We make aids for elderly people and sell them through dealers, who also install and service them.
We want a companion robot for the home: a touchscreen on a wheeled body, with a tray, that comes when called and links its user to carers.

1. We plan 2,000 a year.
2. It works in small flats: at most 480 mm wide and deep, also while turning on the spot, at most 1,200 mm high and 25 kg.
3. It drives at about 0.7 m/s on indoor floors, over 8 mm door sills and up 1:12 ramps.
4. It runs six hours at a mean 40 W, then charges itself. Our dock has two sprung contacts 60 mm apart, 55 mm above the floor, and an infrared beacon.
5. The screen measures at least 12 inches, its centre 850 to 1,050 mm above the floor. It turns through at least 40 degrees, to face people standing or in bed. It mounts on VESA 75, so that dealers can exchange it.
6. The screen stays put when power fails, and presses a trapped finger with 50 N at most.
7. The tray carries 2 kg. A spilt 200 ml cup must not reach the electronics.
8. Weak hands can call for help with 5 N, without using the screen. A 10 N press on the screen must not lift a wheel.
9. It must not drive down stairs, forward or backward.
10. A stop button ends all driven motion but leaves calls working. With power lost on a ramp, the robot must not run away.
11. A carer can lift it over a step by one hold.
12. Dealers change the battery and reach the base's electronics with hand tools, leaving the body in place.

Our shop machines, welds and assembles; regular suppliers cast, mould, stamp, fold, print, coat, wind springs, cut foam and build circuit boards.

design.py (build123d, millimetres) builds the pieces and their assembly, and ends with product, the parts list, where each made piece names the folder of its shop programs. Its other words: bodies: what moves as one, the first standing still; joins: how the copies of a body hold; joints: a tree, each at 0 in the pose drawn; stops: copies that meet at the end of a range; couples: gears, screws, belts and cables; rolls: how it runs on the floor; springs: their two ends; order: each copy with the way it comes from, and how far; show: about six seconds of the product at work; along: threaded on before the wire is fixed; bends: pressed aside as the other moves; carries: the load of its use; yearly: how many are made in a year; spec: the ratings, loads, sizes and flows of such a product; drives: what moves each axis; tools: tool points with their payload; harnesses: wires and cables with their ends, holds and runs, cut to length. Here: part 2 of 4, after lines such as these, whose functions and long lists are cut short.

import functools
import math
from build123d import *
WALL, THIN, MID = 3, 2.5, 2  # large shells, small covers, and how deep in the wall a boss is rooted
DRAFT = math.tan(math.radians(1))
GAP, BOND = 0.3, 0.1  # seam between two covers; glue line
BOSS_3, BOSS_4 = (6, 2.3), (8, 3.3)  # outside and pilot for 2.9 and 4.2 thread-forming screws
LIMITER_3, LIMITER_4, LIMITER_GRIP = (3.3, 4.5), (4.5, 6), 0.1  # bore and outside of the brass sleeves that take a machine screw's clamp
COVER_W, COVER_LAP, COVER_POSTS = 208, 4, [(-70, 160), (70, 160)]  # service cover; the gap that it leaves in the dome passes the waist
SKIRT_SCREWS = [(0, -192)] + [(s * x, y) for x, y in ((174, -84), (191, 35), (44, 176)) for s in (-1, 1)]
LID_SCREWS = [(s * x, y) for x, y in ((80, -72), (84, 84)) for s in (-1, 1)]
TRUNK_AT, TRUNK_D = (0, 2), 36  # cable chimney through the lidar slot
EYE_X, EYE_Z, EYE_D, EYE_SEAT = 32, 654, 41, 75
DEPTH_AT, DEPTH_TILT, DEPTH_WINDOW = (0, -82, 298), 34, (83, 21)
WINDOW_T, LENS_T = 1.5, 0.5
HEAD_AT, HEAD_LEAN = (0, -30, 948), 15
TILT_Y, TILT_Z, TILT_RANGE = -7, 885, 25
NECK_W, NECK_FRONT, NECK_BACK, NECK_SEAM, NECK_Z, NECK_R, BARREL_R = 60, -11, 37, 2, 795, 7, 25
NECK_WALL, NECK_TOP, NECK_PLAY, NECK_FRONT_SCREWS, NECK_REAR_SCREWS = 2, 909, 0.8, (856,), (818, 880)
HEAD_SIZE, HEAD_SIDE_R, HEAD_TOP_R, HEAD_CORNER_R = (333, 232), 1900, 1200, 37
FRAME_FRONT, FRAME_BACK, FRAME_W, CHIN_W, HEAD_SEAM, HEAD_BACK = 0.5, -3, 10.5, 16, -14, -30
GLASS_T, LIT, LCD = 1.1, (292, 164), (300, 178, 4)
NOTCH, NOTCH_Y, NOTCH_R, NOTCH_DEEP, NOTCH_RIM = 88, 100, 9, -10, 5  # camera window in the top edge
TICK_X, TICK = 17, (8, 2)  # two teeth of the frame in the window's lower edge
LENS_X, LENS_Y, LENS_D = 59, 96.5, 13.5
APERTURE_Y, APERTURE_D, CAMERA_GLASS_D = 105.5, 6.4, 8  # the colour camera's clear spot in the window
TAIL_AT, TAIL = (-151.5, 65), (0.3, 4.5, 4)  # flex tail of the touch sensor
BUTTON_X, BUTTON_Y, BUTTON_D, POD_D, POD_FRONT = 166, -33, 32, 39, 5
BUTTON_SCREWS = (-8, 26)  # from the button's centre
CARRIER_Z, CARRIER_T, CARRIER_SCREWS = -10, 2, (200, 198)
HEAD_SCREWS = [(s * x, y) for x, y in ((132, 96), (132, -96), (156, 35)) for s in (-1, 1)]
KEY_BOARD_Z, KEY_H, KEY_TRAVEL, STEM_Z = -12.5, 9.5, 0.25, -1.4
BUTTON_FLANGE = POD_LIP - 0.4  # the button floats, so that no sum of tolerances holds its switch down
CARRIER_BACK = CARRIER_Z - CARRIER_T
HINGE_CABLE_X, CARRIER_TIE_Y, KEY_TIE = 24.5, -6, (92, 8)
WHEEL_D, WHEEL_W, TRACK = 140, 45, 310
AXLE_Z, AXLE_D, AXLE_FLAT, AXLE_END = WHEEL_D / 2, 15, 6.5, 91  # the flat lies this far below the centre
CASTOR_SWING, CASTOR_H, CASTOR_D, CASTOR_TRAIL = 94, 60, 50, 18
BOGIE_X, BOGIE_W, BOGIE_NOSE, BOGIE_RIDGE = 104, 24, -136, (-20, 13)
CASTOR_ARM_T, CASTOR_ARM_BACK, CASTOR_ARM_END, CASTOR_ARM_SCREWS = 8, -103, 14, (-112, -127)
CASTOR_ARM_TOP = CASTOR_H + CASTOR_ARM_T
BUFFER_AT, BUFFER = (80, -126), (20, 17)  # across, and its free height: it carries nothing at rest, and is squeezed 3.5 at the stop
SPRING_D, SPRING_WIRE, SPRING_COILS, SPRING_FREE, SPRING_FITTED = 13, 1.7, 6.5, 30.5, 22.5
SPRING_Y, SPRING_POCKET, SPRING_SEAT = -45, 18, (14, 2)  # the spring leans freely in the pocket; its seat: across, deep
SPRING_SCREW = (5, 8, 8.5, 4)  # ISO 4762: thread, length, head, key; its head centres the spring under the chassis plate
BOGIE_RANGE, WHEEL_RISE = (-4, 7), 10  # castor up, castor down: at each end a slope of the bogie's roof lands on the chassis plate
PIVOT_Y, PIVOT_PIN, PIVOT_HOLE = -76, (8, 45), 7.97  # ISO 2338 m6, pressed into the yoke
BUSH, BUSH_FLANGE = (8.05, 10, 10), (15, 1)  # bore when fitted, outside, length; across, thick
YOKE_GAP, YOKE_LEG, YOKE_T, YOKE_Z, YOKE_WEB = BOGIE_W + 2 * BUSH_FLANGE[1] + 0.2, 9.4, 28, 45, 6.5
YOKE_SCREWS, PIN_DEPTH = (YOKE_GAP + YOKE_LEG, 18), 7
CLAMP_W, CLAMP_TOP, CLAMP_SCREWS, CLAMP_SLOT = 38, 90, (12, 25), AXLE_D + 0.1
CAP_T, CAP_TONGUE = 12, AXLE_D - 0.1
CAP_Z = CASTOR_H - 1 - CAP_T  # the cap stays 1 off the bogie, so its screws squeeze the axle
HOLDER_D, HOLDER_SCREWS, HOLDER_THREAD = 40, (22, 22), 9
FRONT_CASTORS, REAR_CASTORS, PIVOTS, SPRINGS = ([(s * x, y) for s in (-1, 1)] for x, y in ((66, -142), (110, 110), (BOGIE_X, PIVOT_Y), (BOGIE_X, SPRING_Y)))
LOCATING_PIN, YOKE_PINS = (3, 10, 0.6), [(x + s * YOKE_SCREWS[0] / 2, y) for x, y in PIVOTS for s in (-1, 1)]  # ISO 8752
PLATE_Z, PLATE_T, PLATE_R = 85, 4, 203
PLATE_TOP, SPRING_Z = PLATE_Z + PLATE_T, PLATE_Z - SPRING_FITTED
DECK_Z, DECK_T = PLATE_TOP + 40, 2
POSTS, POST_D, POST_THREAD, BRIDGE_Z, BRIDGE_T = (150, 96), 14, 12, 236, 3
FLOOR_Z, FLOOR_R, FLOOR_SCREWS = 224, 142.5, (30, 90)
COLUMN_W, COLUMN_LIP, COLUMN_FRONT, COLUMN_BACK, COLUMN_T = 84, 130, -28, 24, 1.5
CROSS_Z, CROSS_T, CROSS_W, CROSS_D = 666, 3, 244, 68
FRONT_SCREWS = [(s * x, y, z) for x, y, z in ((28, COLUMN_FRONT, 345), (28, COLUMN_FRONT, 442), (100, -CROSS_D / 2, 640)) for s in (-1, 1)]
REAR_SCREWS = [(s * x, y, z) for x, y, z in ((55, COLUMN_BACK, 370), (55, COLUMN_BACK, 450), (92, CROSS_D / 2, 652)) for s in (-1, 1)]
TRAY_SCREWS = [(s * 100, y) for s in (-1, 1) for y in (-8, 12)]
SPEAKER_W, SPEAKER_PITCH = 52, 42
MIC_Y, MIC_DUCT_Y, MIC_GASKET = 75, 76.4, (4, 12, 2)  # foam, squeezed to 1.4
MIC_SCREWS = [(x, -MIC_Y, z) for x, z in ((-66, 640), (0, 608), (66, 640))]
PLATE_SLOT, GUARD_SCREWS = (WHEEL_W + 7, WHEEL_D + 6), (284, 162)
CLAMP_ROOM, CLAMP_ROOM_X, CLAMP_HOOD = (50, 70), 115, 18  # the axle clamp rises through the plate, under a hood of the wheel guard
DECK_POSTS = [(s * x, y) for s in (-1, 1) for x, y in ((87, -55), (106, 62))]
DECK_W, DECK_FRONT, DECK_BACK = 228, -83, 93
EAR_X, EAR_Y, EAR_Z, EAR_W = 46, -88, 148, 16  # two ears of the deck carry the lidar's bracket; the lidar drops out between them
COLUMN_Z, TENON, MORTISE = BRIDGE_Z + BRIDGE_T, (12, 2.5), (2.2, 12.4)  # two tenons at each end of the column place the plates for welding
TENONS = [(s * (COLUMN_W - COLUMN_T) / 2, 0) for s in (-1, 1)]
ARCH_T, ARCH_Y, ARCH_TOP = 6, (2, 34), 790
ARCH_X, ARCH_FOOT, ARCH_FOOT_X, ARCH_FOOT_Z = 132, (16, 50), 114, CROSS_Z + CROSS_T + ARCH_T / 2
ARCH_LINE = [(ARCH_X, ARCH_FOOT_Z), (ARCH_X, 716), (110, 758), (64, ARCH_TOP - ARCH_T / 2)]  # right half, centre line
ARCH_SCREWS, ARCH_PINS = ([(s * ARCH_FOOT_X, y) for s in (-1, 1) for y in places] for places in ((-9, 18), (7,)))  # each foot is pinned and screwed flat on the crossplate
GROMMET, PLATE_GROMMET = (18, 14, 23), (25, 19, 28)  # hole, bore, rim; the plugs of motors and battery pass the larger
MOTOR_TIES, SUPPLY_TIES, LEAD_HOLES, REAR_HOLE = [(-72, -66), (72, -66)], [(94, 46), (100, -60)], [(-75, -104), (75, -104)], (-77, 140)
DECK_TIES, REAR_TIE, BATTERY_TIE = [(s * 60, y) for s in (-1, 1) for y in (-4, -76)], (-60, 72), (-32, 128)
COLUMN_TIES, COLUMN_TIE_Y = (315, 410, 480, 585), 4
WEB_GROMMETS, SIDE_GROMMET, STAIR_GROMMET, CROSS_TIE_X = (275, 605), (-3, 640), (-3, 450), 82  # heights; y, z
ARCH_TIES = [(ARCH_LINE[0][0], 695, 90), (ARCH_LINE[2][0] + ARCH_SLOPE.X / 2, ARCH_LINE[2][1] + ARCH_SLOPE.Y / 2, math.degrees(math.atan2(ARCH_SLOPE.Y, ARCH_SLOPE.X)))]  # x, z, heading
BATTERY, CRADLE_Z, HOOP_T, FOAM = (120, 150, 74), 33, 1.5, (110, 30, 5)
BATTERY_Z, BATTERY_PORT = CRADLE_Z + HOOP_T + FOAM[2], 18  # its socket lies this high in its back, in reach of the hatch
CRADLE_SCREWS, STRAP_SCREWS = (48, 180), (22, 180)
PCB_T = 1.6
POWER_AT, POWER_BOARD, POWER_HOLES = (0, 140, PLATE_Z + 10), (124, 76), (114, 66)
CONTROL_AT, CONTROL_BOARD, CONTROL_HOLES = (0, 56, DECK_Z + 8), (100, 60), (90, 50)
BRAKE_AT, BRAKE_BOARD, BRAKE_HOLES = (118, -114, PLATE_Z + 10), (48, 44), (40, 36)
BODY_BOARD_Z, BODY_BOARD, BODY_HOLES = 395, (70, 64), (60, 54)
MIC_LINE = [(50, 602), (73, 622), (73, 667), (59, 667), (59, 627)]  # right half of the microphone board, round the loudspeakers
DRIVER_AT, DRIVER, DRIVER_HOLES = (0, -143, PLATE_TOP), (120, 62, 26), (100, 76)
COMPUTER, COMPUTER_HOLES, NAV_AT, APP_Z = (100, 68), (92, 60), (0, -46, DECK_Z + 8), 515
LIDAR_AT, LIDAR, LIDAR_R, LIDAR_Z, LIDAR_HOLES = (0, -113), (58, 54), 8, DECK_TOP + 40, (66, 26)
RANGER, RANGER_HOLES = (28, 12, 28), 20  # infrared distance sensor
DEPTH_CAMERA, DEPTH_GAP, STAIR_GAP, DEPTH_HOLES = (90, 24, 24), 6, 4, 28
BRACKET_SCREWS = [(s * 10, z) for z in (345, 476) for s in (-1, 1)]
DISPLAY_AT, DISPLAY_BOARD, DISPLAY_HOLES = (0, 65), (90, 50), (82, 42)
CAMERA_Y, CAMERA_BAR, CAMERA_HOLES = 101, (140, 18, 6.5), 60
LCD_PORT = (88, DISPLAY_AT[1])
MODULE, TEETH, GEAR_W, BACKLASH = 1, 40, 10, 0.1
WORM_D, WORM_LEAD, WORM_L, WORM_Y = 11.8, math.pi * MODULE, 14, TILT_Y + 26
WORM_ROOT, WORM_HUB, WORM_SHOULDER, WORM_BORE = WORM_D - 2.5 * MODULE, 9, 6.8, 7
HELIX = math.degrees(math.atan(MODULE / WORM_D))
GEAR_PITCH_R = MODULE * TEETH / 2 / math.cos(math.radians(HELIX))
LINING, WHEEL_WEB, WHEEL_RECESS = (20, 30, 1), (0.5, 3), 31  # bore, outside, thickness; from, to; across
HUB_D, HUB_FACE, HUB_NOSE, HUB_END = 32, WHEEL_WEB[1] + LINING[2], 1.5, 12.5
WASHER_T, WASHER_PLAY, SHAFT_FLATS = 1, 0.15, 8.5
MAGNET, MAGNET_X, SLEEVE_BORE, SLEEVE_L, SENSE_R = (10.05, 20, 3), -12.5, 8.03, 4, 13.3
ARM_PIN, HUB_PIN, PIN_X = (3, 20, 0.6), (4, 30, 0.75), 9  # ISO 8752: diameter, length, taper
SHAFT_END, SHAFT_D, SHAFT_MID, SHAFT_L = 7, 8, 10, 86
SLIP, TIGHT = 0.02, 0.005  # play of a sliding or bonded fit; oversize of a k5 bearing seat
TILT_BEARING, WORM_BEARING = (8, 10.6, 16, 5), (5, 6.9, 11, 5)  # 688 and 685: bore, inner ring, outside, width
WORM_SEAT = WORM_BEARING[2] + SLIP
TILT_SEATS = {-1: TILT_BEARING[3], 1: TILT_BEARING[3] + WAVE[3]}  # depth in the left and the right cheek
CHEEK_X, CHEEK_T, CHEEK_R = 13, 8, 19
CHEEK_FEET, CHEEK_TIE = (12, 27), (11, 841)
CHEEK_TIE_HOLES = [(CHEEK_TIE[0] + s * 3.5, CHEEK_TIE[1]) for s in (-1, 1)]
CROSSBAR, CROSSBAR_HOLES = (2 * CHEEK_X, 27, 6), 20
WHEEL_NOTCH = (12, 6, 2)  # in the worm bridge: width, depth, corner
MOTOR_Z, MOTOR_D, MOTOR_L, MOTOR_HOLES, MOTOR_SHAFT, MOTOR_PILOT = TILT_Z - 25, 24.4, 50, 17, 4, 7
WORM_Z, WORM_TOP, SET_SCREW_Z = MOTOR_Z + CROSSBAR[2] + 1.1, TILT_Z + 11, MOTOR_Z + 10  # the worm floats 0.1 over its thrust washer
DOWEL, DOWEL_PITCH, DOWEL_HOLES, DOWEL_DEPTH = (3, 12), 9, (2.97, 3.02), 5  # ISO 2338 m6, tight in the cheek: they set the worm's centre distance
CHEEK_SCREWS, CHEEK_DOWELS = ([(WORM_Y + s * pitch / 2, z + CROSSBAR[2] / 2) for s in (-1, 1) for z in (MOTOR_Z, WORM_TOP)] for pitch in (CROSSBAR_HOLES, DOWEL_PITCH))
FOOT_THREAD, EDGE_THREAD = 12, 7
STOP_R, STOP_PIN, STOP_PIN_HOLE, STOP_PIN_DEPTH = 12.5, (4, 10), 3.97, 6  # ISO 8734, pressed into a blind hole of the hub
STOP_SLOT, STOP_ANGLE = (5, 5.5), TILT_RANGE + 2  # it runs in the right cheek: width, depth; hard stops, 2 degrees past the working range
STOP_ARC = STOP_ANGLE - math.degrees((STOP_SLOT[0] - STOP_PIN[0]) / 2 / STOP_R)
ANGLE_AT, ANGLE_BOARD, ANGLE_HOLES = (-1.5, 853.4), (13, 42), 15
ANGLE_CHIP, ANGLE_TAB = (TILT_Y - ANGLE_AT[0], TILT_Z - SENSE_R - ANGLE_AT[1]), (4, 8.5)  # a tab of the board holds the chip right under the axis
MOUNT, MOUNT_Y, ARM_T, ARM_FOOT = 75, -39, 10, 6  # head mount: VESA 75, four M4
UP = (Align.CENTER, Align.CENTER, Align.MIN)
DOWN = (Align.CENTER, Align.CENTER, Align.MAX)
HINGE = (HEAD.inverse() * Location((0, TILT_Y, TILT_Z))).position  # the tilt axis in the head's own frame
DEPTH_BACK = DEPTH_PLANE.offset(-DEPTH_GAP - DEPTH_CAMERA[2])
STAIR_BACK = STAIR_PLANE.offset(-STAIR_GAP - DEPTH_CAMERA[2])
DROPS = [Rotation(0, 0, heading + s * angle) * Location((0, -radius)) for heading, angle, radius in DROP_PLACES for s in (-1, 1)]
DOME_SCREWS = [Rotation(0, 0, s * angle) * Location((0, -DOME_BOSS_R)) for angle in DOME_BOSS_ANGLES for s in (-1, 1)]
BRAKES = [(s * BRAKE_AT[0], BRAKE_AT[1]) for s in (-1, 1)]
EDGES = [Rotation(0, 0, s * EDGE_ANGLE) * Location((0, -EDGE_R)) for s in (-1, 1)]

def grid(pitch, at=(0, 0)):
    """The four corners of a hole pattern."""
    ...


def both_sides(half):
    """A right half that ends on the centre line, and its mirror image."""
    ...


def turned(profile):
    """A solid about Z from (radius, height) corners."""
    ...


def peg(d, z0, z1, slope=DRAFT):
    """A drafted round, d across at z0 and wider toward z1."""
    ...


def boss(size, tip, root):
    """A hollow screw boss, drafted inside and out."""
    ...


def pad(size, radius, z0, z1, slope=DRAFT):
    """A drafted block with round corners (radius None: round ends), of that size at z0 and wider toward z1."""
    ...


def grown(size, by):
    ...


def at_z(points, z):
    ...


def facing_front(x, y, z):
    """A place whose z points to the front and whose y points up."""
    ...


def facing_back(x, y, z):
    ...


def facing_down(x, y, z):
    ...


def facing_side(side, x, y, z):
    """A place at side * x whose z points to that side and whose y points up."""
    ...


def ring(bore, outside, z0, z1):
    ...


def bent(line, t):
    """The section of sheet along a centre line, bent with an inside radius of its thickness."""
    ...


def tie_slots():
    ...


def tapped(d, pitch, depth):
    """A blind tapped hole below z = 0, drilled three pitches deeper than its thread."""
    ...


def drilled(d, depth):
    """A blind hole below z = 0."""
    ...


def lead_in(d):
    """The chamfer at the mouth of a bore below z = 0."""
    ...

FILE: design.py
# ================================================================ Neck covers
@functools.cache
def neck_form(inset):
    """A post with a barrel round the tilt axis. Its sides lean in from the seam."""
    top, roof, half = TILT_Z + BARREL_R - inset, NECK_TOP - inset, NECK_W / 2 - inset
    front, back, low = NECK_FRONT + inset, NECK_BACK - inset, NECK_Z - inset
    lean = lambda y: abs(y - NECK_SEAM) * DRAFT * 0.6
    with BuildPart() as form:
        with BuildSketch(Plane.XY.offset(low)) as section:
            Polygon(*both_sides([(half - lean(y), y) for y in (front, NECK_SEAM, back)]), align=None)
            fillet([v for v in section.vertices() if abs(v.Y - NECK_SEAM) > 1], NECK_R - inset)
        extrude(amount=top - low)
        with BuildSketch(Plane.XY.offset(TILT_Z - BARREL_R + 1 + inset)):
            Polygon(*both_sides([(half - lean(y), y) for y in (TILT_Y - BARREL_R - 1, NECK_SEAM)]), align=None)
        extrude(amount=2 * (BARREL_R - inset) - 1)
        with BuildSketch(Plane.YZ.offset(-NECK_W)):
            Polygon((front - 1, low - 1), (back + 1, low - 1), (back + 1, top), (front - 1, top), align=None)
            with Locations((TILT_Y, TILT_Z)):
                Circle(BARREL_R - 1 - inset)
            Polygon((TILT_Y - BARREL_R, roof - 0.4), (NECK_SEAM, roof), (back - 7, roof - 0.4), (back + 2, roof - 9), (back + 2, top + 1), (TILT_Y - BARREL_R, top + 1), align=None, mode=Mode.SUBTRACT)
        extrude(amount=2 * NECK_W, mode=Mode.INTERSECT)
    return form.part


def shaft_slot():
    with BuildPart() as slot:
        with BuildSketch(Plane.YZ.offset(-NECK_W)):
            with Locations((TILT_Y, TILT_Z)):
                Circle(SHAFT_D / 2 + 0.5)
                Polygon(*[(y, s * (SHAFT_D / 2 + 0.5 + y * DRAFT)) for y, s in ((0, -1), (20, -1), (20, 1), (0, 1))], align=None)
        extrude(amount=2 * NECK_W)
    return slot.part


def cable_ports():
    """The two cables to the head swing in these"""
    with BuildPart() as ports:
        with Locations(*[facing_front(s * (CHEEK_X + CHEEK_T + 6), NECK_FRONT + 0.5, TILT_Z + 24) for s in (-1, 1)]):
            add(pad((14, 30), 1, 0, 60))
    return ports.part


def neck_cover(side):
    with BuildPart() as cover:
        add(neck_form(0))
        add(neck_form(NECK_WALL), mode=Mode.SUBTRACT)
        split(bisect_by=Plane.XZ.offset(-NECK_SEAM), keep=Keep.TOP if side < 0 else Keep.BOTTOM)
        with Locations(*[facing_front(s * (CHEEK_X + CHEEK_T / 2), NECK_FRONT if side < 0 else NECK_BACK, z) for s in (-1, 1) for z in (NECK_FRONT_SCREWS if side < 0 else NECK_REAR_SCREWS)]):
            Cylinder((LIMITER_3[1] - LIMITER_GRIP) / 2, 3 * NECK_WALL, mode=Mode.SUBTRACT)
        if side < 0:
            add([shaft_slot(), cable_ports()], mode=Mode.SUBTRACT)
    return cover.part


def make_neck_front():
    return neck_cover(-1)


def make_neck_rear():
    return neck_cover(1)


# ================================================================ Head covers
def head_outline(inset, z=0, chin=0):
    """Four long arcs with round corners."""
    with BuildSketch(Plane.XY.offset(z)) as outline:
        Rectangle(*grown(HEAD_SIZE, 5))
        for s in (-1, 1):
            with Locations(Location((s * (HEAD_SIZE[0] / 2 - HEAD_SIDE_R), 0), 90)):
                Circle(HEAD_SIDE_R - inset, mode=Mode.INTERSECT)
            with Locations((0, s * (HEAD_SIZE[1] / 2 - HEAD_TOP_R) + chin * (s < 0))):
                Circle(HEAD_TOP_R - inset, mode=Mode.INTERSECT)
        fillet(outline.vertices(), HEAD_CORNER_R - inset)
    return outline.sketch


def head_loft(rows):
    """A solid through the head's outline at each (inset, z)."""
    with BuildPart() as form:
        loft([head_outline(*row) for row in rows], ruled=True)
    return form.part


@functools.cache
def frame_rim(inset):
    return head_loft([(inset, HEAD_SEAM - inset), (inset + 0.3, FRAME_FRONT - 1.5 - inset), (inset + 1.8 - 0.4 * inset, FRAME_FRONT - 1.4 * inset)])


def frame_form(inset):
    with BuildPart() as form:
        add(frame_rim(inset))
        with Locations((-BUTTON_X, BUTTON_Y), (BUTTON_X, BUTTON_Y)):
            add(peg(POD_D - 1.4 * inset, POD_FRONT - 0.7 * inset, HEAD_SEAM - inset))
    return form.part


def notch(grow):
    with BuildSketch() as outline:
        with Locations((0, NOTCH_Y - grow)):
            RectangleRounded(NOTCH + 2 * grow, 60, NOTCH_R + grow, align=(Align.CENTER, Align.MIN))
    return outline.sketch


def window_outline(grow):
    with BuildSketch() as outline:
        add(notch(grow))
        with Locations((-TICK_X, NOTCH_Y), (TICK_X, NOTCH_Y)):
            SlotOverall(*grown(TICK, -grow), rotation=90, mode=Mode.SUBTRACT)
    return outline.sketch


def glass_outline(inset):
    with BuildSketch() as outline:
        add(head_outline(FRAME_W + inset, chin=CHIN_W - FRAME_W))
        add(notch(NOTCH_RIM + inset), mode=Mode.SUBTRACT)
        with Locations((-BUTTON_X, BUTTON_Y), (BUTTON_X, BUTTON_Y)):
            Circle(POD_D / 2 + 0.2 + inset, mode=Mode.SUBTRACT)
    return outline.sketch


def panel_opening():
    with BuildPart() as opening:
        with BuildSketch(Plane.XY.offset(-GLASS_T + BOND)):
            Rectangle(*grown(LCD, GAP))
            with Locations((-LENS_X, LENS_Y), (LENS_X, LENS_Y)):
                Circle(LENS_D / 2 - 2.5)
            with Locations((TAIL_AT[0] + 1, TAIL_AT[1])):
                RectangleRounded(4, TAIL[1] + 4, 0.5)
        extrude(amount=-3)
    return opening.part


def window_seat():
    with BuildPart() as seat:
        with BuildSketch(Plane.XY.offset(NOTCH_DEEP)):
            add(window_outline(0))
        extrude(amount=15)
    return seat.part


def make_head_frame():
    with BuildPart() as frame:
        add(frame_form(0))
        add(frame_form(THIN), mode=Mode.SUBTRACT)
        with BuildSketch(Plane.XY.offset(-GLASS_T - BOND)):
            add(glass_outline(0))
        extrude(amount=3, mode=Mode.SUBTRACT)
        add(panel_opening(), mode=Mode.SUBTRACT)
        with Locations((-BUTTON_X, BUTTON_Y, POD_FRONT), (BUTTON_X, BUTTON_Y, POD_FRONT)):
            Cylinder(BUTTON_D / 2 + 0.25, 6, mode=Mode.SUBTRACT)
        with Locations(*HEAD_SCREWS):  # bosses
            add(boss(BOSS_3, HEAD_SEAM, FRAME_BACK))
        with Locations(*grid(CARRIER_SCREWS)):
            add(boss(BOSS_3, CARRIER_Z, FRAME_BACK))
        with Locations(*grid((2 * (BUTTON_X + BUTTON_SCREWS[0]), 2 * BUTTON_SCREWS[1]), (0, BUTTON_Y))):
            add(boss(BOSS_3, KEY_BOARD_Z + PCB_T, FRAME_BACK))
        add(window_seat(), mode=Mode.SUBTRACT)
    return frame.part


def make_camera_window():
    with BuildPart() as window:
        add(frame_rim(0))
        add(frame_rim(2), mode=Mode.SUBTRACT)
        with BuildSketch(Plane.XY.offset(NOTCH_DEEP + BOND)):
            add(window_outline(-BOND))
        extrude(amount=15, mode=Mode.INTERSECT)
        with Locations((0, APERTURE_Y, FRAME_FRONT)):
            CounterBoreHole(APERTURE_D / 2, CAMERA_GLASS_D / 2 + BOND, LENS_T + BOND)
    return window.part


def make_camera_glass():
    """Clear, and bonded flush in the dark window"""
    with BuildPart() as glass:
        Cylinder(CAMERA_GLASS_D / 2, LENS_T, align=UP)
    return glass.part


def make_call_button():
    """A shallow cap with a flange behind the pod's lip and a stem onto the switch."""
    r, under = BUTTON_D / 2, BUTTON_FLANGE
    with BuildPart() as cap:
        with BuildSketch(Plane.XZ):
            with BuildLine():
                RadiusArc((0, POD_FRONT + 3), (r - 1, POD_FRONT + 1.5), 76)
                Polyline((r - 1, POD_FRONT + 1.5), (r, POD_FRONT + 0.5), (r, under), (r + 1.4, under), (r + 1.4, under - 1.2), (r - 1.6, under - 1.2), (r - 1.8, POD_FRONT - 0.4),
                         (1.6, POD_FRONT + 1), (1.5, STEM_Z), (0, STEM_Z), (0, POD_FRONT + 3))
            make_face()
        revolve(axis=Axis.Z)
    return cap.part


def back_form(inset):
    """The head's back: a shallow dish with a blister over the hinge and a cap on each button's pod"""
    pod = POD_D / 2 + (POD_FRONT - HEAD_SEAM) * DRAFT
    with BuildPart() as form:
        add(head_loft([(inset, HEAD_SEAM + inset), (inset + 0.4, HEAD_SEAM - 4 + 0.5 * inset), (10 + inset / 2, HEAD_BACK + 5 + inset), (24, HEAD_BACK + inset)]))
        with Locations((-BUTTON_X, BUTTON_Y, HEAD_SEAM), (BUTTON_X, BUTTON_Y, HEAD_SEAM)):
            add(turned([(0, inset), (pod - inset, inset), (pod - 0.3 - inset, inset / 2 - 3), (pod - 3 - inset / 2, inset - 5.5), (0, inset - 5.5)]))
        with Locations((0, HINGE.Y)):
            add(pad(grown((98, 32), -0.6 * inset), 8 - 0.6 * inset, HINGE.Z - 13 + inset, HEAD_BACK + 6 + inset, 0.42))
        with Locations(*HEAD_SCREWS):
            add(peg(6.5 + 1.4 * inset, HEAD_SEAM - THIN + inset, HEAD_BACK - 1), mode=Mode.SUBTRACT)
    return form.part


def make_head_back():
    with BuildPart() as back:
        add(back_form(0))
        add(back_form(THIN), mode=Mode.SUBTRACT)
        with BuildSketch():
            with Locations((0, HINGE.Y + BARREL_R + 1)):  # the neck swings in this notch, whose edge follows the barrel too closely for a finger
                RectangleRounded(NECK_W + 2, 120, 1.5, align=(Align.CENTER, Align.MAX))
            with Locations(*HEAD_SCREWS):
                Circle(3.2 / 2)
            with Locations(DISPLAY_AT):
                with GridLocations(8, 0, 9, 1):  # vents
                    SlotOverall(30, 2.5, rotation=90)
        extrude(amount=-60, mode=Mode.SUBTRACT)
    return back.part


def make_cover_glass():
    """One whole sheet without holes; its middle, over the picture, is drawn with the panel"""
    with BuildPart() as glass:
        with BuildSketch():
            add(glass_outline(0.2))
            Rectangle(*LIT, mode=Mode.SUBTRACT)
        extrude(amount=-GLASS_T)
        with Locations((*TAIL_AT, -GLASS_T)):
            Box(*TAIL, align=DOWN)
    return glass.part


def make_lcd():
    with BuildPart() as panel:
        Box(*LIT, GLASS_T, align=DOWN)
        with Locations((0, 0, -GLASS_T)):
            Box(*LCD, align=DOWN)
        with Locations((*LCD_PORT, -GLASS_T - LCD[2])):  # socket of the flat cable
            Box(8, 22, 15, align=DOWN)
    return with_sockets(panel.part, "LCD panel")


def make_head_lens():
    """A filter before an infrared lamp, bonded over a clear spot in the glass's border."""
    with BuildPart() as lens:
        Cylinder(LENS_D / 2, LENS_T, align=UP)
    return lens.part


def make_depth_window():
    with BuildPart() as window:
        with BuildSketch():
            SlotOverall(*DEPTH_WINDOW)
        extrude(amount=WINDOW_T)
    return window.part


def make_microphone_gasket():
    """Leads a duct to its microphone, and shuts out the loudspeakers behind the shell"""
    return ring(*MIC_GASKET[:2], 0, MIC_GASKET[2])


def make_eye_insert():
    """A black horn before a loudspeaker; its mouth follows the chest."""
    with BuildPart() as eye:
        add(peg(EYE_D, 25, 0, DRAFT / 2))
        split(bisect_by=Plane(Location((0, 0, 19.5), (0, 11, 0))), keep=Keep.BOTTOM)
        with BuildSketch():
            RectangleRounded(SPEAKER_W, SPEAKER_W, 5)
            with GridLocations(SPEAKER_PITCH, SPEAKER_PITCH, 2, 2):
                Circle(3.2 / 2, mode=Mode.SUBTRACT)
        extrude(amount=-2)
        add(peg(EYE_D - 3, 25, -2), mode=Mode.SUBTRACT)
    return eye.part


# ================================================================ Sheet-metal frame
def board_posts():
    """Where the power board and the two brake boards stand on the chassis plate."""
    return grid(POWER_HOLES, POWER_AT) + [p for at in BRAKES for p in grid(BRAKE_HOLES, at)]


def make_chassis_plate():
    with BuildPart() as plate:
        with BuildSketch(Plane.XY.offset(PLATE_Z)):
            Circle(PLATE_R)
            RectangleRounded(*grown(BATTERY, 1.5), 3, mode=Mode.SUBTRACT)
            with GridLocations(TRACK, 0, 2, 1):
                RectangleRounded(*PLATE_SLOT, 4, mode=Mode.SUBTRACT)
            with GridLocations(2 * CLAMP_ROOM_X, 0, 2, 1):
                RectangleRounded(*CLAMP_ROOM, 2, mode=Mode.SUBTRACT)
            with Locations(*DROPS, *EDGES):
                RectangleRounded(11, 7, 1.5, mode=Mode.SUBTRACT)
                with GridLocations(RANGER_HOLES, 0, 2, 1):
                    Circle(3.4 / 2, mode=Mode.SUBTRACT)
            with Locations(*MOTOR_TIES, Location(BATTERY_TIE, 90)):
                add(tie_slots(), mode=Mode.SUBTRACT)
            holes = {
                LOCATING_PIN[0]: YOKE_PINS,
                4: SKIRT_SCREWS + grid(GUARD_SCREWS) + grid(CRADLE_SCREWS) + grid(STRAP_SCREWS) + grid(DRIVER_HOLES, DRIVER_AT),  # M4
                4.2: board_posts(),
                4.5: DOME_SCREWS + DECK_POSTS + COVER_POSTS + [p for at in REAR_CASTORS for p in grid(HOLDER_SCREWS, at)] + [p for at in PIVOTS for p in grid(YOKE_SCREWS, at)],
                SPRING_SCREW[0]: SPRINGS,  # M5
                6.6: grid(POSTS),
                PLATE_GROMMET[0]: [*LEAD_HOLES, REAR_HOLE],
            }
            for d, places in holes.items():
                with Locations(*places):
                    Circle(d / 2, mode=Mode.SUBTRACT)
        extrude(amount=PLATE_T)
    return plate.part


def hoop(flange_z, web_z, width, screws):
    """A hat section round the battery."""
    leg = BATTERY[1] / 2 + 0.5 + HOOP_T / 2
    with BuildPart() as strip:
        with BuildSketch(Plane.YZ.offset(-width / 2)):
            add(bent(both_sides([(CRADLE_SCREWS[1] / 2 + 8, flange_z), (leg, flange_z), (leg, web_z)]), HOOP_T))
        extrude(amount=width, dir=(1, 0, 0))
        with Locations(*[(x, y, flange_z) for x, y in screws]):
            Cylinder(5 / 2, 2 * HOOP_T, mode=Mode.SUBTRACT)
    return strip.part


def make_battery_cradle():
    with BuildPart() as cradle:
        add(hoop(PLATE_Z - HOOP_T / 2, CRADLE_Z + HOOP_T / 2, CRADLE_SCREWS[0] + 16, grid(CRADLE_SCREWS) + grid(STRAP_SCREWS)))
        with BuildSketch(Plane.XZ):  # window for the plug, in both legs
            with Locations((0, BATTERY_Z + BATTERY_PORT)):
                RectangleRounded(26, 18, 3)
        extrude(amount=BATTERY[1], both=True, mode=Mode.SUBTRACT)
    return cradle.part


def make_battery_strap():
    """It squeezes its foam pad by 1.5."""
    return hoop(PLATE_TOP + HOOP_T / 2, BATTERY_Z + BATTERY[2] + FOAM[2] - 1.5 + HOOP_T / 2, STRAP_SCREWS[0] + 18, grid(STRAP_SCREWS))


def make_foam_pad():
    with BuildPart() as foam:
        with BuildSketch():
            RectangleRounded(*FOAM[:2], 3)
        extrude(amount=FOAM[2])
    return foam.part


def make_deck():
    mid, ear = DECK_Z + DECK_T / 2, EAR_Y + DECK_T / 2
    with BuildPart() as deck:
        with BuildSketch(Plane.XY.offset(DECK_Z)):
            with Locations((0, DECK_FRONT)):
                RectangleRounded(DECK_W, DECK_BACK - DECK_FRONT, 6, align=(Align.CENTER, Align.MIN))
            with Locations(*DECK_TIES, *both_sides(SUPPLY_TIES), REAR_TIE):
                add(tie_slots(), mode=Mode.SUBTRACT)
            holes = {4.2: grid(CONTROL_HOLES, CONTROL_AT) + grid(COMPUTER_HOLES, NAV_AT), 4.5: DECK_POSTS, 5.4: LID_SCREWS, POST_D + 1: grid(POSTS)}
            for d, places in holes.items():
                with Locations(*places):
                    Circle(d / 2, mode=Mode.SUBTRACT)
        extrude(amount=DECK_T)
        with BuildSketch(*[Plane.YZ.offset(s * EAR_X) for s in (-1, 1)]):
            add(bent([(DECK_FRONT + 1, mid), (ear, mid), (ear, EAR_Z + EAR_W / 2)], DECK_T))
        extrude(amount=EAR_W / 2, both=True)
        with Locations(*[facing_front(s * EAR_X, ear, EAR_Z) for s in (-1, 1)]):
            Cylinder(5.4 / 2, 2 * DECK_T, mode=Mode.SUBTRACT)
    return deck.part


def make_lidar_bracket():
    """Its two screws face the front."""
    top, leg, half = LIDAR_Z - DECK_T / 2, EAR_Y - DECK_T / 2, EAR_X + EAR_W / 2
    with BuildPart() as bracket:
        with BuildSketch(Plane.YZ):
            add(bent([(LIDAR_AT[1] - LIDAR_HOLES[1] / 2 - 7, top), (leg, top), (leg, EAR_Z - 6)], DECK_T))
        extrude(amount=half, both=True)
        for d, places in {4.2: at_z(grid(LIDAR_HOLES, LIDAR_AT), top), 4.5: [facing_front(s * EAR_X, leg, EAR_Z) for s in (-1, 1)]}.items():
            with Locations(*places):
                Cylinder(d / 2, 2 * DECK_T, mode=Mode.SUBTRACT)
    return bracket.part


def make_bridge_plate():
    with BuildPart() as bridge:
        with BuildSketch(Plane.XY.offset(BRIDGE_Z)):
            RectangleRounded(*grown(POSTS, 11), 11)
            with Locations(*TENONS):
                Rectangle(*MORTISE, mode=Mode.SUBTRACT)
            for d, places in {3.4: grid(FLOOR_SCREWS), 6.6: grid(POSTS), TRUNK_D + 4: [TRUNK_AT]}.items():
                with Locations(*places):
                    Circle(d / 2, mode=Mode.SUBTRACT)
        extrude(amount=BRIDGE_T)
    return bridge.part


def make_column():
    half, side = COLUMN_T / 2, (COLUMN_W - COLUMN_T) / 2
    with BuildPart() as column:
        with BuildSketch(Plane.XY.offset(COLUMN_Z)):
            add(bent(both_sides([(COLUMN_LIP / 2, COLUMN_BACK - half), (side, COLUMN_BACK - half), (side, COLUMN_FRONT + half)]), COLUMN_T))
        extrude(amount=CROSS_Z - COLUMN_Z, dir=(0, 0, 1))
        with Locations(*[(x, y, z) for x, y in TENONS for z in (COLUMN_Z, CROSS_Z)]):
            Box(COLUMN_T, TENON[0], 2 * TENON[1])
        with BuildSketch(Plane.XZ):  # through the web and the lips
            holes = {4.2: grid(BODY_HOLES, (0, BODY_BOARD_Z)) + grid(COMPUTER_HOLES[::-1], (0, APP_Z)), 4.8: [(x, z) for x, _, z in FRONT_SCREWS[:4]],
                     5.4: BRACKET_SCREWS + [(x, z) for x, _, z in REAR_SCREWS[:4]], GROMMET[0]: [(0, z) for z in WEB_GROMMETS]}
            for d, places in holes.items():
                with Locations(*places):
                    Circle(d / 2)
        extrude(amount=COLUMN_W, both=True, mode=Mode.SUBTRACT)
        with BuildSketch(Plane.YZ):  # through the sides
            with Locations(SIDE_GROMMET):
                Circle(GROMMET[0] / 2)
            with Locations(*[(COLUMN_TIE_Y, z) for z in COLUMN_TIES]):
                add(tie_slots())
        extrude(amount=COLUMN_W, both=True, mode=Mode.SUBTRACT)
        with Locations(facing_side(-1, side, *STAIR_GROMMET)):
            Cylinder(GROMMET[0] / 2, 2 * COLUMN_T, mode=Mode.SUBTRACT)
    return column.part

def make_crossplate():
    top, edge = CROSS_Z + CROSS_T / 2, (CROSS_D - CROSS_T) / 2
    with BuildPart() as cross:
        with BuildSketch(Plane.YZ.offset(-CROSS_W / 2)):
            add(bent([(-edge, FRONT_SCREWS[-1][2] - 9), (-edge, top), (edge, top), (edge, REAR_SCREWS[-1][2] - 8)], CROSS_T))
        extrude(amount=CROSS_W, dir=(1, 0, 0))
        holes = {LOCATING_PIN[0]: at_z(ARCH_PINS, top), 3.4: at_z(TRAY_SCREWS, top), 5.5: at_z(ARCH_SCREWS, top),
                 4.8: [facing_front(*at) for at in FRONT_SCREWS[4:]], 5.4: [facing_front(*at) for at in REAR_SCREWS[4:]]}
        for d, places in holes.items():
            with Locations(*places):
                Cylinder(d / 2, 4 * CROSS_T, mode=Mode.SUBTRACT)
        with BuildSketch(Plane.XY.offset(CROSS_Z)):
            with Locations(*[Location((s * CROSS_TIE_X, SIDE_GROMMET[0]), 90) for s in (-1, 1)]):
                add(tie_slots())
            with Locations(*TENONS):
                Rectangle(*MORTISE)
        extrude(amount=CROSS_T, mode=Mode.SUBTRACT)
    return cross.part


def make_arch_frame():
    with BuildPart() as arch:
        with BuildSketch(Plane.XZ.offset(-ARCH_Y[0])):
            add(bent(both_sides([(ARCH_FOOT_X, ARCH_FOOT_Z), *ARCH_LINE]), ARCH_T))
        extrude(amount=ARCH_Y[1] - ARCH_Y[0], dir=(0, 1, 0))
        with BuildSketch(Plane.XY.offset(CROSS_Z + CROSS_T)):
            with Locations((-ARCH_FOOT_X, ARCH_Y[1]), (ARCH_FOOT_X, ARCH_Y[1])):
                RectangleRounded(*ARCH_FOOT, 3, align=(Align.CENTER, Align.MAX))
        extrude(amount=ARCH_T)
        holes = {6.4: at_z(ARCH_SCREWS, ARCH_FOOT_Z), LOCATING_PIN[0]: at_z(ARCH_PINS, ARCH_FOOT_Z),
                 4.5: [Location((s * (CHEEK_X + CHEEK_T / 2), y, ARCH_TOP)) for s in (-1, 1) for y in CHEEK_FEET],
                 4.2: [Location((s * x, ARCH_Y[0] + 6.5, z), (0, -s * heading, 0)) for s in (-1, 1) for x, z, heading in ARCH_TIES]}
        for d, places in holes.items():
            with Locations(*places):
                Cylinder(d / 2, 3 * ARCH_T, mode=Mode.SUBTRACT)
    return arch.part


def camera_bracket(back, screws):
    """One leg lies on the column's web, the other behind a depth camera."""
    mid, web, z = back.offset(-COLUMN_T / 2), COLUMN_FRONT - COLUMN_T / 2, screws[0][1]
    toe, knee = (mid.from_local_coords((0, v)) for v in (-12, (web - mid.origin.Y) / mid.y_dir.Y))
    with BuildPart() as bracket:
        with BuildSketch(Plane.YZ.offset(-20)):
            add(bent([(toe.Y, toe.Z), (web, knee.Z), (web, z + math.copysign(9, z - knee.Z))], COLUMN_T))
        extrude(amount=40, dir=(1, 0, 0))
        with BuildSketch(back):
            with GridLocations(DEPTH_HOLES, 0, 2, 1):
                Circle(3.4 / 2)
        extrude(amount=-COLUMN_T, mode=Mode.SUBTRACT)
        with Locations(*[facing_front(x, web, z) for x, z in screws]):
            Cylinder(4.5 / 2, 2 * COLUMN_T, mode=Mode.SUBTRACT)
    return bracket.part


def make_camera_bracket():
    return camera_bracket(DEPTH_BACK, BRACKET_SCREWS[:2])


def make_stair_camera_bracket():
    return camera_bracket(STAIR_BACK, BRACKET_SCREWS[2:])


def make_screen_carrier():
    with BuildPart() as carrier:
        with BuildSketch(Plane.XY.offset(CARRIER_BACK)):
            RectangleRounded(*grown(CARRIER_SCREWS, 8), 8)
            with Locations((0, CAMERA_Y - 2)):
                RectangleRounded(16, 10, 1.5, mode=Mode.SUBTRACT)
            with Locations(LCD_PORT):
                RectangleRounded(12, 26, 1.5, mode=Mode.SUBTRACT)
            with Locations((-HINGE_CABLE_X, CARRIER_TIE_Y), (HINGE_CABLE_X, CARRIER_TIE_Y), *[Location((s * KEY_TIE[0], KEY_TIE[1]), 90) for s in (-1, 1)]):
                add(tie_slots(), mode=Mode.SUBTRACT)
            holes = {3.4: grid(CARRIER_SCREWS) + [(s * CAMERA_HOLES / 2, CAMERA_Y) for s in (-1, 1)], 4.2: grid(DISPLAY_HOLES, DISPLAY_AT), 5.4: grid((MOUNT, MOUNT), (0, MOUNT_Y))}
            for d, places in holes.items():
                with Locations(*places):
                    Circle(d / 2, mode=Mode.SUBTRACT)
        extrude(amount=CARRIER_T)
    return carrier.part


# ================================================================ Machined pieces of the base
def bogie_outline():
    """Seen from the side: a roof with two slopes, a rebate under its nose for the castor arm, and the axle's block behind it."""
    rebate, half = CASTOR_ARM_BACK + 3, CLAMP_W / 2
    up, down = (math.radians(abs(angle)) for angle in BOGIE_RANGE)
    roof = lambda y, slope: (y, AXLE_Z + (PLATE_Z - AXLE_Z - abs(y - PIVOT_Y) * math.sin(slope)) / math.cos(slope))
    with BuildSketch(Plane.YZ.offset(-BOGIE_W / 2)) as outline:
        Polygon((BOGIE_NOSE, CASTOR_ARM_TOP), (rebate, CASTOR_ARM_TOP), (rebate + CASTOR_ARM_T, CASTOR_H), (half, CASTOR_H), (half, CLAMP_TOP), (-half, CLAMP_TOP),
                roof(-half - 9, down), roof(PIVOT_Y + BOGIE_RIDGE[1], down), roof(PIVOT_Y + BOGIE_RIDGE[0], up), roof(BOGIE_NOSE, up), align=None)
        fillet([v for v in outline.vertices() if v.X > -CLAMP_W and v.Y > AXLE_Z] + outline.vertices().sort_by_distance((rebate, CASTOR_ARM_TOP))[:1], 6)
    return outline.sketch


def make_bogie():
    r = CLAMP_SLOT / 2
    with BuildPart() as bogie:
        extrude(bogie_outline(), amount=BOGIE_W, dir=(1, 0, 0))
        with BuildSketch(Plane.YZ):
            Polygon(*both_sides([(r + 1, CASTOR_H), (r, CASTOR_H + 1), (r, AXLE_Z)]), align=None)
            with Locations((0, AXLE_Z)):
                Circle(r)
            with Locations((PIVOT_Y, AXLE_Z)):
                Circle(BUSH[1] / 2)  # H7
        extrude(amount=BOGIE_W, both=True, mode=Mode.SUBTRACT)
        with Locations(*[facing_side(s, BOGIE_W / 2, PIVOT_Y, AXLE_Z) for s in (-1, 1)]):
            add(lead_in(BUSH[1]), mode=Mode.SUBTRACT)
        with Locations(*[facing_down(x, y, CASTOR_H) for x, y in grid(CLAMP_SCREWS)]):
            add(tapped(5, 0.8, CAP_T + 2), mode=Mode.SUBTRACT)
        with Locations(*[facing_down(0, y, CASTOR_ARM_TOP) for y in CASTOR_ARM_SCREWS]):
            Hole(6 / 2)  # M6
        with Locations((0, SPRING_Y, SPRING_Z + SPRING_SEAT[1])):
            Cylinder(SPRING_POCKET / 2, SPRING_FITTED, align=UP, mode=Mode.SUBTRACT)
            Cylinder(SPRING_SEAT[0] / 2, SPRING_SEAT[1], align=DOWN, mode=Mode.SUBTRACT)
            add(lead_in(SPRING_SEAT[0]), mode=Mode.SUBTRACT)
    return bogie.part


def make_bogie_spring():
    """As fitted, on a level floor."""
    with BuildPart() as spring:
        Cylinder(SPRING_D / 2, SPRING_FITTED, align=UP)
        Hole(SPRING_D / 2 - SPRING_WIRE)
    return spring.part


def make_castor_arm():
    """Carries the front castor as far forward as the round skirt allows; turned over, it serves on the left."""
    (x, y), end, inner, outer = FRONT_CASTORS[1], CASTOR_ARM_END, BOGIE_X - BOGIE_W / 2, BOGIE_X + BOGIE_W / 2
    with BuildPart() as arm:
        with BuildSketch() as outline:
            Polygon((outer, BOGIE_NOSE), (outer, CASTOR_ARM_BACK), (inner - 8, CASTOR_ARM_BACK), (x - end, y + end / 2), (x - end, y - end), (x + end / 2, y - end), align=None)
            fillet(outline.vertices(), 6)
            for d, places in {8: [(x, y)], 6: [BUFFER_AT], 6.6: [(BOGIE_X, at) for at in CASTOR_ARM_SCREWS]}.items():  # M8 for the castor's stem, M6 for the buffer's
                with Locations(*places):
                    Circle(d / 2, mode=Mode.SUBTRACT)
        extrude(amount=CASTOR_ARM_T)
    return arm.part


def make_bogie_yoke():
    with BuildPart() as yoke:
        with BuildSketch(Plane.XZ):
            with Locations((0, YOKE_Z)):
                Rectangle(YOKE_GAP + 2 * YOKE_LEG, PLATE_Z - YOKE_Z, align=(Align.CENTER, Align.MIN))
            with Locations((0, YOKE_Z + YOKE_WEB)):
                RectangleRounded(YOKE_GAP, PLATE_Z, 5.5, align=(Align.CENTER, Align.MIN), mode=Mode.SUBTRACT)
        extrude(amount=YOKE_T / 2, both=True)
        chamfer([e for e in yoke.edges().filter_by(Axis.Y) if not YOKE_Z + 1 < e.center().Z < PLATE_Z - 1], 0.5)
        with Locations(facing_side(1, 0, 0, AXLE_Z)):
            Hole(PIVOT_HOLE / 2)
        with Locations(facing_side(1, YOKE_GAP / 2 + YOKE_LEG, 0, AXLE_Z)):
            add(lead_in(PIVOT_HOLE), mode=Mode.SUBTRACT)
        with Locations(*[(x, y, PLATE_Z) for x, y in grid(YOKE_SCREWS)]):
            add(tapped(4, 0.7, HOLDER_THREAD), mode=Mode.SUBTRACT)
        with Locations(*[(s * YOKE_SCREWS[0] / 2, 0, PLATE_Z) for s in (-1, 1)]):
            add(drilled(LOCATING_PIN[0], PIN_DEPTH), mode=Mode.SUBTRACT)
    return yoke.part


def make_axle_cap():
    """Its tongue is guided in the bogie's slot, and bears on the flat of the hub motor's axle."""
    with BuildPart() as cap:
        with BuildSketch():
            RectangleRounded(BOGIE_W, CLAMP_W, 2)
            with Locations(*grid(CLAMP_SCREWS)):
                Circle(5.5 / 2, mode=Mode.SUBTRACT)
        extrude(amount=CAP_T)
        Box(BOGIE_W, CAP_TONGUE, AXLE_Z - AXLE_FLAT - CAP_Z, align=UP)
    return cap.part


def make_castor_spacer():
    with BuildPart() as spacer:
        Cylinder(HOLDER_D / 2, PLATE_Z - CASTOR_H, align=UP)
        chamfer(spacer.edges().filter_by(GeomType.CIRCLE), 0.5)
        Hole(8 / 2)  # M8, for the castor's stem
        with Locations(*[(x, y, PLATE_Z - CASTOR_H) for x, y in grid(HOLDER_SCREWS)]):
            add(tapped(4, 0.7, HOLDER_THREAD), mode=Mode.SUBTRACT)
    return spacer.part


def make_bridge_post():
    with BuildPart() as post:
        Cylinder(POST_D / 2, BRIDGE_Z - PLATE_TOP, align=UP)
        chamfer(post.edges().filter_by(GeomType.CIRCLE), 0.5)
        with Locations(facing_down(0, 0, 0), Location((0, 0, BRIDGE_Z - PLATE_TOP))):
            add(tapped(6, 1, POST_THREAD), mode=Mode.SUBTRACT)
    return post.part


# ================================================================ Tilt drive
def cheek(side):
    """One side of the neck post, with an H7 seat for a 688 bearing."""
    front, back, mid = NECK_FRONT + NECK_WALL, NECK_BACK - NECK_WALL, side * (CHEEK_X + CHEEK_T / 2)
    with BuildPart() as plate:
        with BuildSketch(Plane.YZ.offset(side * CHEEK_X)) as outline:
            Polygon((6, ARCH_TOP), (back, ARCH_TOP), (back, TILT_Z + 13), (back - 6, TILT_Z + CHEEK_R), (TILT_Y - 8, TILT_Z + CHEEK_R), (TILT_Y - CHEEK_R, TILT_Z + 8),
                    (TILT_Y - CHEEK_R, TILT_Z - 8), (TILT_Y - 11, TILT_Z - 16), (front, TILT_Z - 18), (front, 836), (6, 826), align=None)
            fillet([v for v in outline.vertices() if v.Y > ARCH_TOP], 5)
            for d, places in {DOWEL_HOLES[0]: CHEEK_DOWELS, 3.4: CHEEK_SCREWS + CHEEK_TIE_HOLES, TILT_BEARING[2] - 3: [(TILT_Y, TILT_Z)]}.items():
                with Locations(*places):
                    Circle(d / 2, mode=Mode.SUBTRACT)
        extrude(amount=CHEEK_T, dir=(side, 0, 0))
        with Locations(facing_side(side, CHEEK_X, TILT_Y, TILT_Z)):
            Cylinder(TILT_BEARING[2] / 2, TILT_SEATS[side], align=UP, mode=Mode.SUBTRACT)
            Cone(TILT_BEARING[2] / 2 + 0.3, TILT_BEARING[2] / 2, 0.3, align=UP, mode=Mode.SUBTRACT)
        with Locations(*[facing_down(mid, y, ARCH_TOP) for y in CHEEK_FEET]):
            add(tapped(4, 0.7, FOOT_THREAD), mode=Mode.SUBTRACT)
        with Locations(*[facing_front(mid, front, z) for z in NECK_FRONT_SCREWS], *[facing_back(mid, back, z) for z in NECK_REAR_SCREWS]):
            add(tapped(3, 0.5, EDGE_THREAD), mode=Mode.SUBTRACT)
    return plate.part


def make_left_cheek():
    with BuildPart() as plate:
        add(cheek(-1))
        with Locations(*[facing_side(-1, CHEEK_X, ANGLE_AT[0], ANGLE_AT[1] + s * ANGLE_HOLES / 2) for s in (-1, 1)]):
            Hole(3 / 2)  # M3
    return plate.part


def make_right_cheek():
    with BuildPart() as plate:
        add(cheek(1))
        with BuildSketch(Plane.YZ.offset(CHEEK_X)):
            with BuildLine(mode=Mode.PRIVATE):
                swing = CenterArc((TILT_Y, TILT_Z), STOP_R, -STOP_ARC, 2 * STOP_ARC)
            SlotArc(swing.edge(), STOP_SLOT[0])
        extrude(amount=STOP_SLOT[1], dir=(1, 0, 0), mode=Mode.SUBTRACT)
    return plate.part


def crossbar():
    with BuildPart() as bar:
        Box(*CROSSBAR, align=UP)
        with Locations(*[facing_side(s, CHEEK_X, k * CROSSBAR_HOLES / 2, CROSSBAR[2] / 2) for s in (-1, 1) for k in (-1, 1)]):
            add(tapped(3, 0.5, EDGE_THREAD), mode=Mode.SUBTRACT)
        with Locations(*[facing_side(s, CHEEK_X, k * DOWEL_PITCH / 2, CROSSBAR[2] / 2) for s in (-1, 1) for k in (-1, 1)]):
            add(drilled(DOWEL_HOLES[1], DOWEL_DEPTH), mode=Mode.SUBTRACT)
    return bar.part


def make_motor_mount():
    with BuildPart() as mount:
        add(crossbar())
        Hole((MOTOR_PILOT + 0.1) / 2)  # pilot of the 25 mm gearmotor
        with GridLocations(MOTOR_HOLES, 0, 2, 1):
            Hole(3.4 / 2)
    return mount.part


def make_worm_bridge():
    with BuildPart() as bridge:
        add(crossbar())
        Hole(WORM_BEARING[2] / 2 - 1)
        with BuildSketch():
            with Locations((0, -CROSSBAR[1] / 2)):
                RectangleRounded(WHEEL_NOTCH[0], 2 * WHEEL_NOTCH[1], WHEEL_NOTCH[2])
        extrude(amount=CROSSBAR[2], mode=Mode.SUBTRACT)
        Cylinder(WORM_SEAT / 2, WORM_BEARING[3], align=UP, mode=Mode.SUBTRACT)  # a 685 bearing is bonded in
        Cone(WORM_SEAT / 2 + 0.3, WORM_SEAT / 2, 0.3, align=UP, mode=Mode.SUBTRACT)
    return bridge.part


def make_tilt_shaft():
    """The left end of its middle is threaded M10 x 1 for the clutch nut, and has two flats for the clutch washers."""
    end, seat, middle, step = (SHAFT_D - SLIP) / 2, (SHAFT_D + TIGHT) / 2, (SHAFT_MID - SLIP) / 2, CHEEK_X + TILT_BEARING[3]
    tip, shoulder = (SHAFT_END - SLIP) / 2, (MOUNT - ARM_T) / 2  # a head arm stops on it, with the pin holes in line
    half = lambda collar: [(tip - 0.5, SHAFT_L / 2), (tip, SHAFT_L / 2 - 0.5), (tip, shoulder), (end, shoulder), (end, step + 1), (seat, step), (seat, collar),
                           (middle - 0.3, collar), (middle, collar - 0.3)]
    with BuildPart() as shaft:
        add(turned([(0, SHAFT_L / 2), *half(CHEEK_X), *[(r, -z) for r, z in reversed(half(CHEEK_X - SLEEVE_L))], (0, -SHAFT_L / 2)]))
        with Locations(*[(s * (SHAFT_FLATS / 2 + 1), 0, WHEEL_WEB[0]) for s in (-1, 1)]):
            Box(2, SHAFT_MID, CHEEK_X, align=DOWN, mode=Mode.SUBTRACT)
        with Locations(facing_front(0, 0, PIN_X)):
            Hole(HUB_PIN[0] / 2)
        with Locations(*[facing_side(1, 0, 0, s * MOUNT / 2) for s in (-1, 1)]):
            Hole(ARM_PIN[0] / 2)
    return shaft.part


def make_clutch_hub():
    """Pinned to the shaft; its nose reaches into the wheel, and a lining bears on its unbroken face."""
    bore, rim, nose, step = SHAFT_MID / 2, HUB_D / 2, LINING[1] / 2, HUB_FACE + HUB_NOSE
    with BuildPart() as hub:
        add(turned([(bore, HUB_FACE), (nose, HUB_FACE), (nose, step), (rim - 0.3, step), (rim, step + 0.3), (rim, HUB_END - 0.3), (rim - 0.3, HUB_END), (bore, HUB_END)]))
        with Locations(facing_front(0, 0, PIN_X)):
            Hole(HUB_PIN[0] / 2)
        with Locations((STOP_R, 0, HUB_END)):
            add(drilled(STOP_PIN_HOLE, STOP_PIN_DEPTH), mode=Mode.SUBTRACT)
    return hub.part


def make_clutch_lining():
    return ring(*LINING[:2], 0, LINING[2])


def make_clutch_washer():
    """Keyed on the shaft's flats, so that a slipping wheel turns neither springs nor nut."""
    with BuildSketch() as bore:
        Circle((SHAFT_MID + WASHER_PLAY) / 2)
        Rectangle(SHAFT_FLATS + WASHER_PLAY, LINING[1], mode=Mode.INTERSECT)
    with BuildPart() as washer:
        with BuildSketch():
            Circle(LINING[1] / 2)
            add(bore.sketch, mode=Mode.SUBTRACT)
        extrude(amount=WASHER_T)
    return washer.part


def make_magnet_sleeve():
    """Centres the ring magnet clear of the thread, and is the left bearing's shoulder."""
    return ring(SLEEVE_BORE, SHAFT_MID, 0, SLEEVE_L)


def make_worm_wheel():
    pressure = math.radians(20)
    base, involute = GEAR_PITCH_R * math.cos(pressure), lambda a: math.tan(a) - a
    half = lambda r: math.degrees((math.pi * GEAR_PITCH_R / TEETH - BACKLASH) / 2 / GEAR_PITCH_R + involute(pressure) - involute(math.acos(min(base / r, 1))))
    radii = [GEAR_PITCH_R + k * MODULE for k in (-1.25, 0, 1)]
    flank = lambda tooth, s: [Vector(r, 0).rotate(Axis.Z, 360 / TEETH * (tooth + 0.5) + s * half(r)) for r in radii]
    twist = math.degrees(GEAR_W * math.tan(math.radians(HELIX)) / GEAR_PITCH_R)
    with BuildSketch() as teeth:
        with BuildLine():
            for k in range(TEETH):
                rising, falling = flank(k, -1), flank(k, 1)
                ThreePointArc(*rising)
                Line(rising[2], falling[2])
                ThreePointArc(*falling[::-1])
                Line(falling[0], flank(k + 1, -1)[0])
        make_face()
    with BuildPart() as wheel:
        loft([teeth.sketch.moved(Location((0, 0, s * GEAR_W / 2), s * twist / 2)) for s in (-1, 1)], ruled=True)
        with Locations(facing_down(0, 0, -GEAR_W / 2)):
            CounterBoreHole(SHAFT_MID / 2, WHEEL_RECESS / 2, GEAR_W / 2 + WHEEL_WEB[0])
        with Locations((0, 0, WHEEL_WEB[1])):
            Cylinder(WHEEL_RECESS / 2, GEAR_W, align=UP, mode=Mode.SUBTRACT)
    return wheel.part


def make_worm():
    """One right-handed start, greased; z = 0 is the middle of its thread."""
    tip, root, foot, seat = WORM_D / 2 + MODULE, WORM_ROOT / 2, WORM_Z - TILT_Z, WORM_TOP - TILT_Z
    neck, journal, top = WORM_HUB / 2, (WORM_BEARING[0] - SLIP) / 2, WORM_TOP - TILT_Z + WORM_BEARING[3]
    gap = lambda r: WORM_LEAD / 4 + (r - WORM_D / 2) * math.tan(math.radians(20))
    with BuildPart() as groove:
        with BuildSketch(Plane.XZ):
            Polygon((root, -gap(root)), (tip + 0.2, -gap(tip + 0.2)), (tip + 0.2, gap(tip + 0.2)), (root, gap(root)), align=None)
        sweep(path=Edge.make_helix(WORM_LEAD, WORM_LEAD, WORM_D / 2), is_frenet=True)
    with BuildPart() as worm:
        add(turned([(0, foot), (neck, foot), (neck, -WORM_L / 2), (tip, -WORM_L / 2), (tip, WORM_L / 2), (WORM_SHOULDER / 2, WORM_L / 2), (WORM_SHOULDER / 2, seat),
                    (journal, seat), (journal, top - 0.3), (journal - 0.3, top), (0, top)]))
        for turn in range(-4, 3):
            with Locations((0, 0, (turn + 0.75) * WORM_LEAD)):
                add(groove.part, mode=Mode.SUBTRACT)
        add(turned([(0, foot), (MOTOR_SHAFT / 2, foot), (MOTOR_SHAFT / 2, foot + WORM_BORE), (1.9, foot + WORM_BORE), (1.9, foot + WORM_BORE + 1), (0, foot + WORM_BORE + 2.1)]), mode=Mode.SUBTRACT)
        with Locations(facing_back(0, 0, SET_SCREW_Z - TILT_Z)):
            Cylinder(3 / 2, tip, align=UP, mode=Mode.SUBTRACT)  # M3, onto the flat of the motor's shaft
    return worm.part


def make_head_arm():
    """Joins the tilt shaft to the screen carrier; drawn in the head's frame."""
    low, high, foot = MOUNT_Y - MOUNT / 2 - 6, MOUNT_Y + MOUNT / 2 + 6, CARRIER_BACK - ARM_FOOT
    with BuildPart() as arm:
        with BuildSketch(Plane.YZ.offset(-ARM_T / 2)) as outline:
            Polygon((low, CARRIER_BACK), (low, foot), (HINGE.Y - 9, foot), (HINGE.Y - 9, HINGE.Z - 9), (HINGE.Y + 7, HINGE.Z - 9), (HINGE.Y + 15, foot), (high, foot), (high, CARRIER_BACK), align=None)
            fillet([v for v in outline.vertices() if low < v.X < high], 6)
            with Locations((HINGE.Y, HINGE.Z)):
                Circle(SHAFT_END / 2, mode=Mode.SUBTRACT)
        extrude(amount=ARM_T, dir=(1, 0, 0))
        with Locations(*[facing_side(s, ARM_T / 2, HINGE.Y, HINGE.Z) for s in (-1, 1)]):
            add(lead_in(SHAFT_END), mode=Mode.SUBTRACT)
        with Locations(*[(0, MOUNT_Y + s * MOUNT / 2, foot) for s in (-1, 1)]):
            Hole(4.5 / 2)
        with Locations(Location(HINGE, (HEAD_LEAN, 0, 0))):
            Hole(ARM_PIN[0] / 2)
    return arm.part


# ================================================================ Circuit boards
def bare_board(size, holes, t=PCB_T):
    with BuildPart() as board:
        with BuildSketch():
            RectangleRounded(*size, 2)
            with Locations(*holes):
                Circle(3.2 / 2, mode=Mode.SUBTRACT)
        extrude(amount=t)
    return board.part


def make_power_board():
    return bare_board(POWER_BOARD, grid(POWER_HOLES))


def make_control_board():
    return bare_board(CONTROL_BOARD, grid(CONTROL_HOLES))


def make_brake_board():
    return bare_board(BRAKE_BOARD, grid(BRAKE_HOLES))


def make_body_board():
    return bare_board(BODY_BOARD, grid(BODY_HOLES))


def make_microphone_board():
    """Its origin lies between the loudspeakers."""
    with BuildPart() as board:
        with BuildSketch() as outline:
            Polygon(*both_sides([(x, z - EYE_Z) for x, z in MIC_LINE]), align=None)
            fillet(outline.vertices(), 1)
            with Locations(*[(x, z - EYE_Z) for x, _, z in MIC_SCREWS]):
                Circle(3.2 / 2, mode=Mode.SUBTRACT)
        extrude(amount=PCB_T)
    return board.part


def make_angle_board():
    x, y = ANGLE_BOARD[0] / 2, ANGLE_BOARD[1] / 2
    with BuildPart() as board:
        with BuildSketch() as outline:
            Polygon((-x, -y), (x, -y), (x, y), (-x - ANGLE_TAB[0], y), (-x - ANGLE_TAB[0], y - ANGLE_TAB[1]), (-x, y - ANGLE_TAB[1]), align=None)
            fillet(outline.vertices(), 1)
            with GridLocations(0, ANGLE_HOLES, 1, 2):
                Circle(3.2 / 2, mode=Mode.SUBTRACT)
        extrude(amount=PCB_T)
    return board.part


def make_key_board():
    with BuildPart() as board:
        with BuildSketch() as outline:
            edge, reach = BUTTON_SCREWS[0] + 4, BUTTON_SCREWS[1] + 5
            Polygon((-22, -reach), (edge, -reach), (edge, -8), (8, -8), (8, 8), (edge, 8), (edge, reach), (-22, reach), align=None)
            fillet(outline.vertices(), 2)
            with Locations(*[(BUTTON_SCREWS[0], s * BUTTON_SCREWS[1]) for s in (-1, 1)]):
                Circle(3.2 / 2, mode=Mode.SUBTRACT)
        extrude(amount=PCB_T)
    return board.part


# ================================================================ Bought units
# Sockets of each unit, in its own frame: plug, mouth, way out, row of pins, size of the mouth.
X, Y, Z = Vector(1, 0, 0), Vector(0, 1, 0), Vector(0, 0, 1)
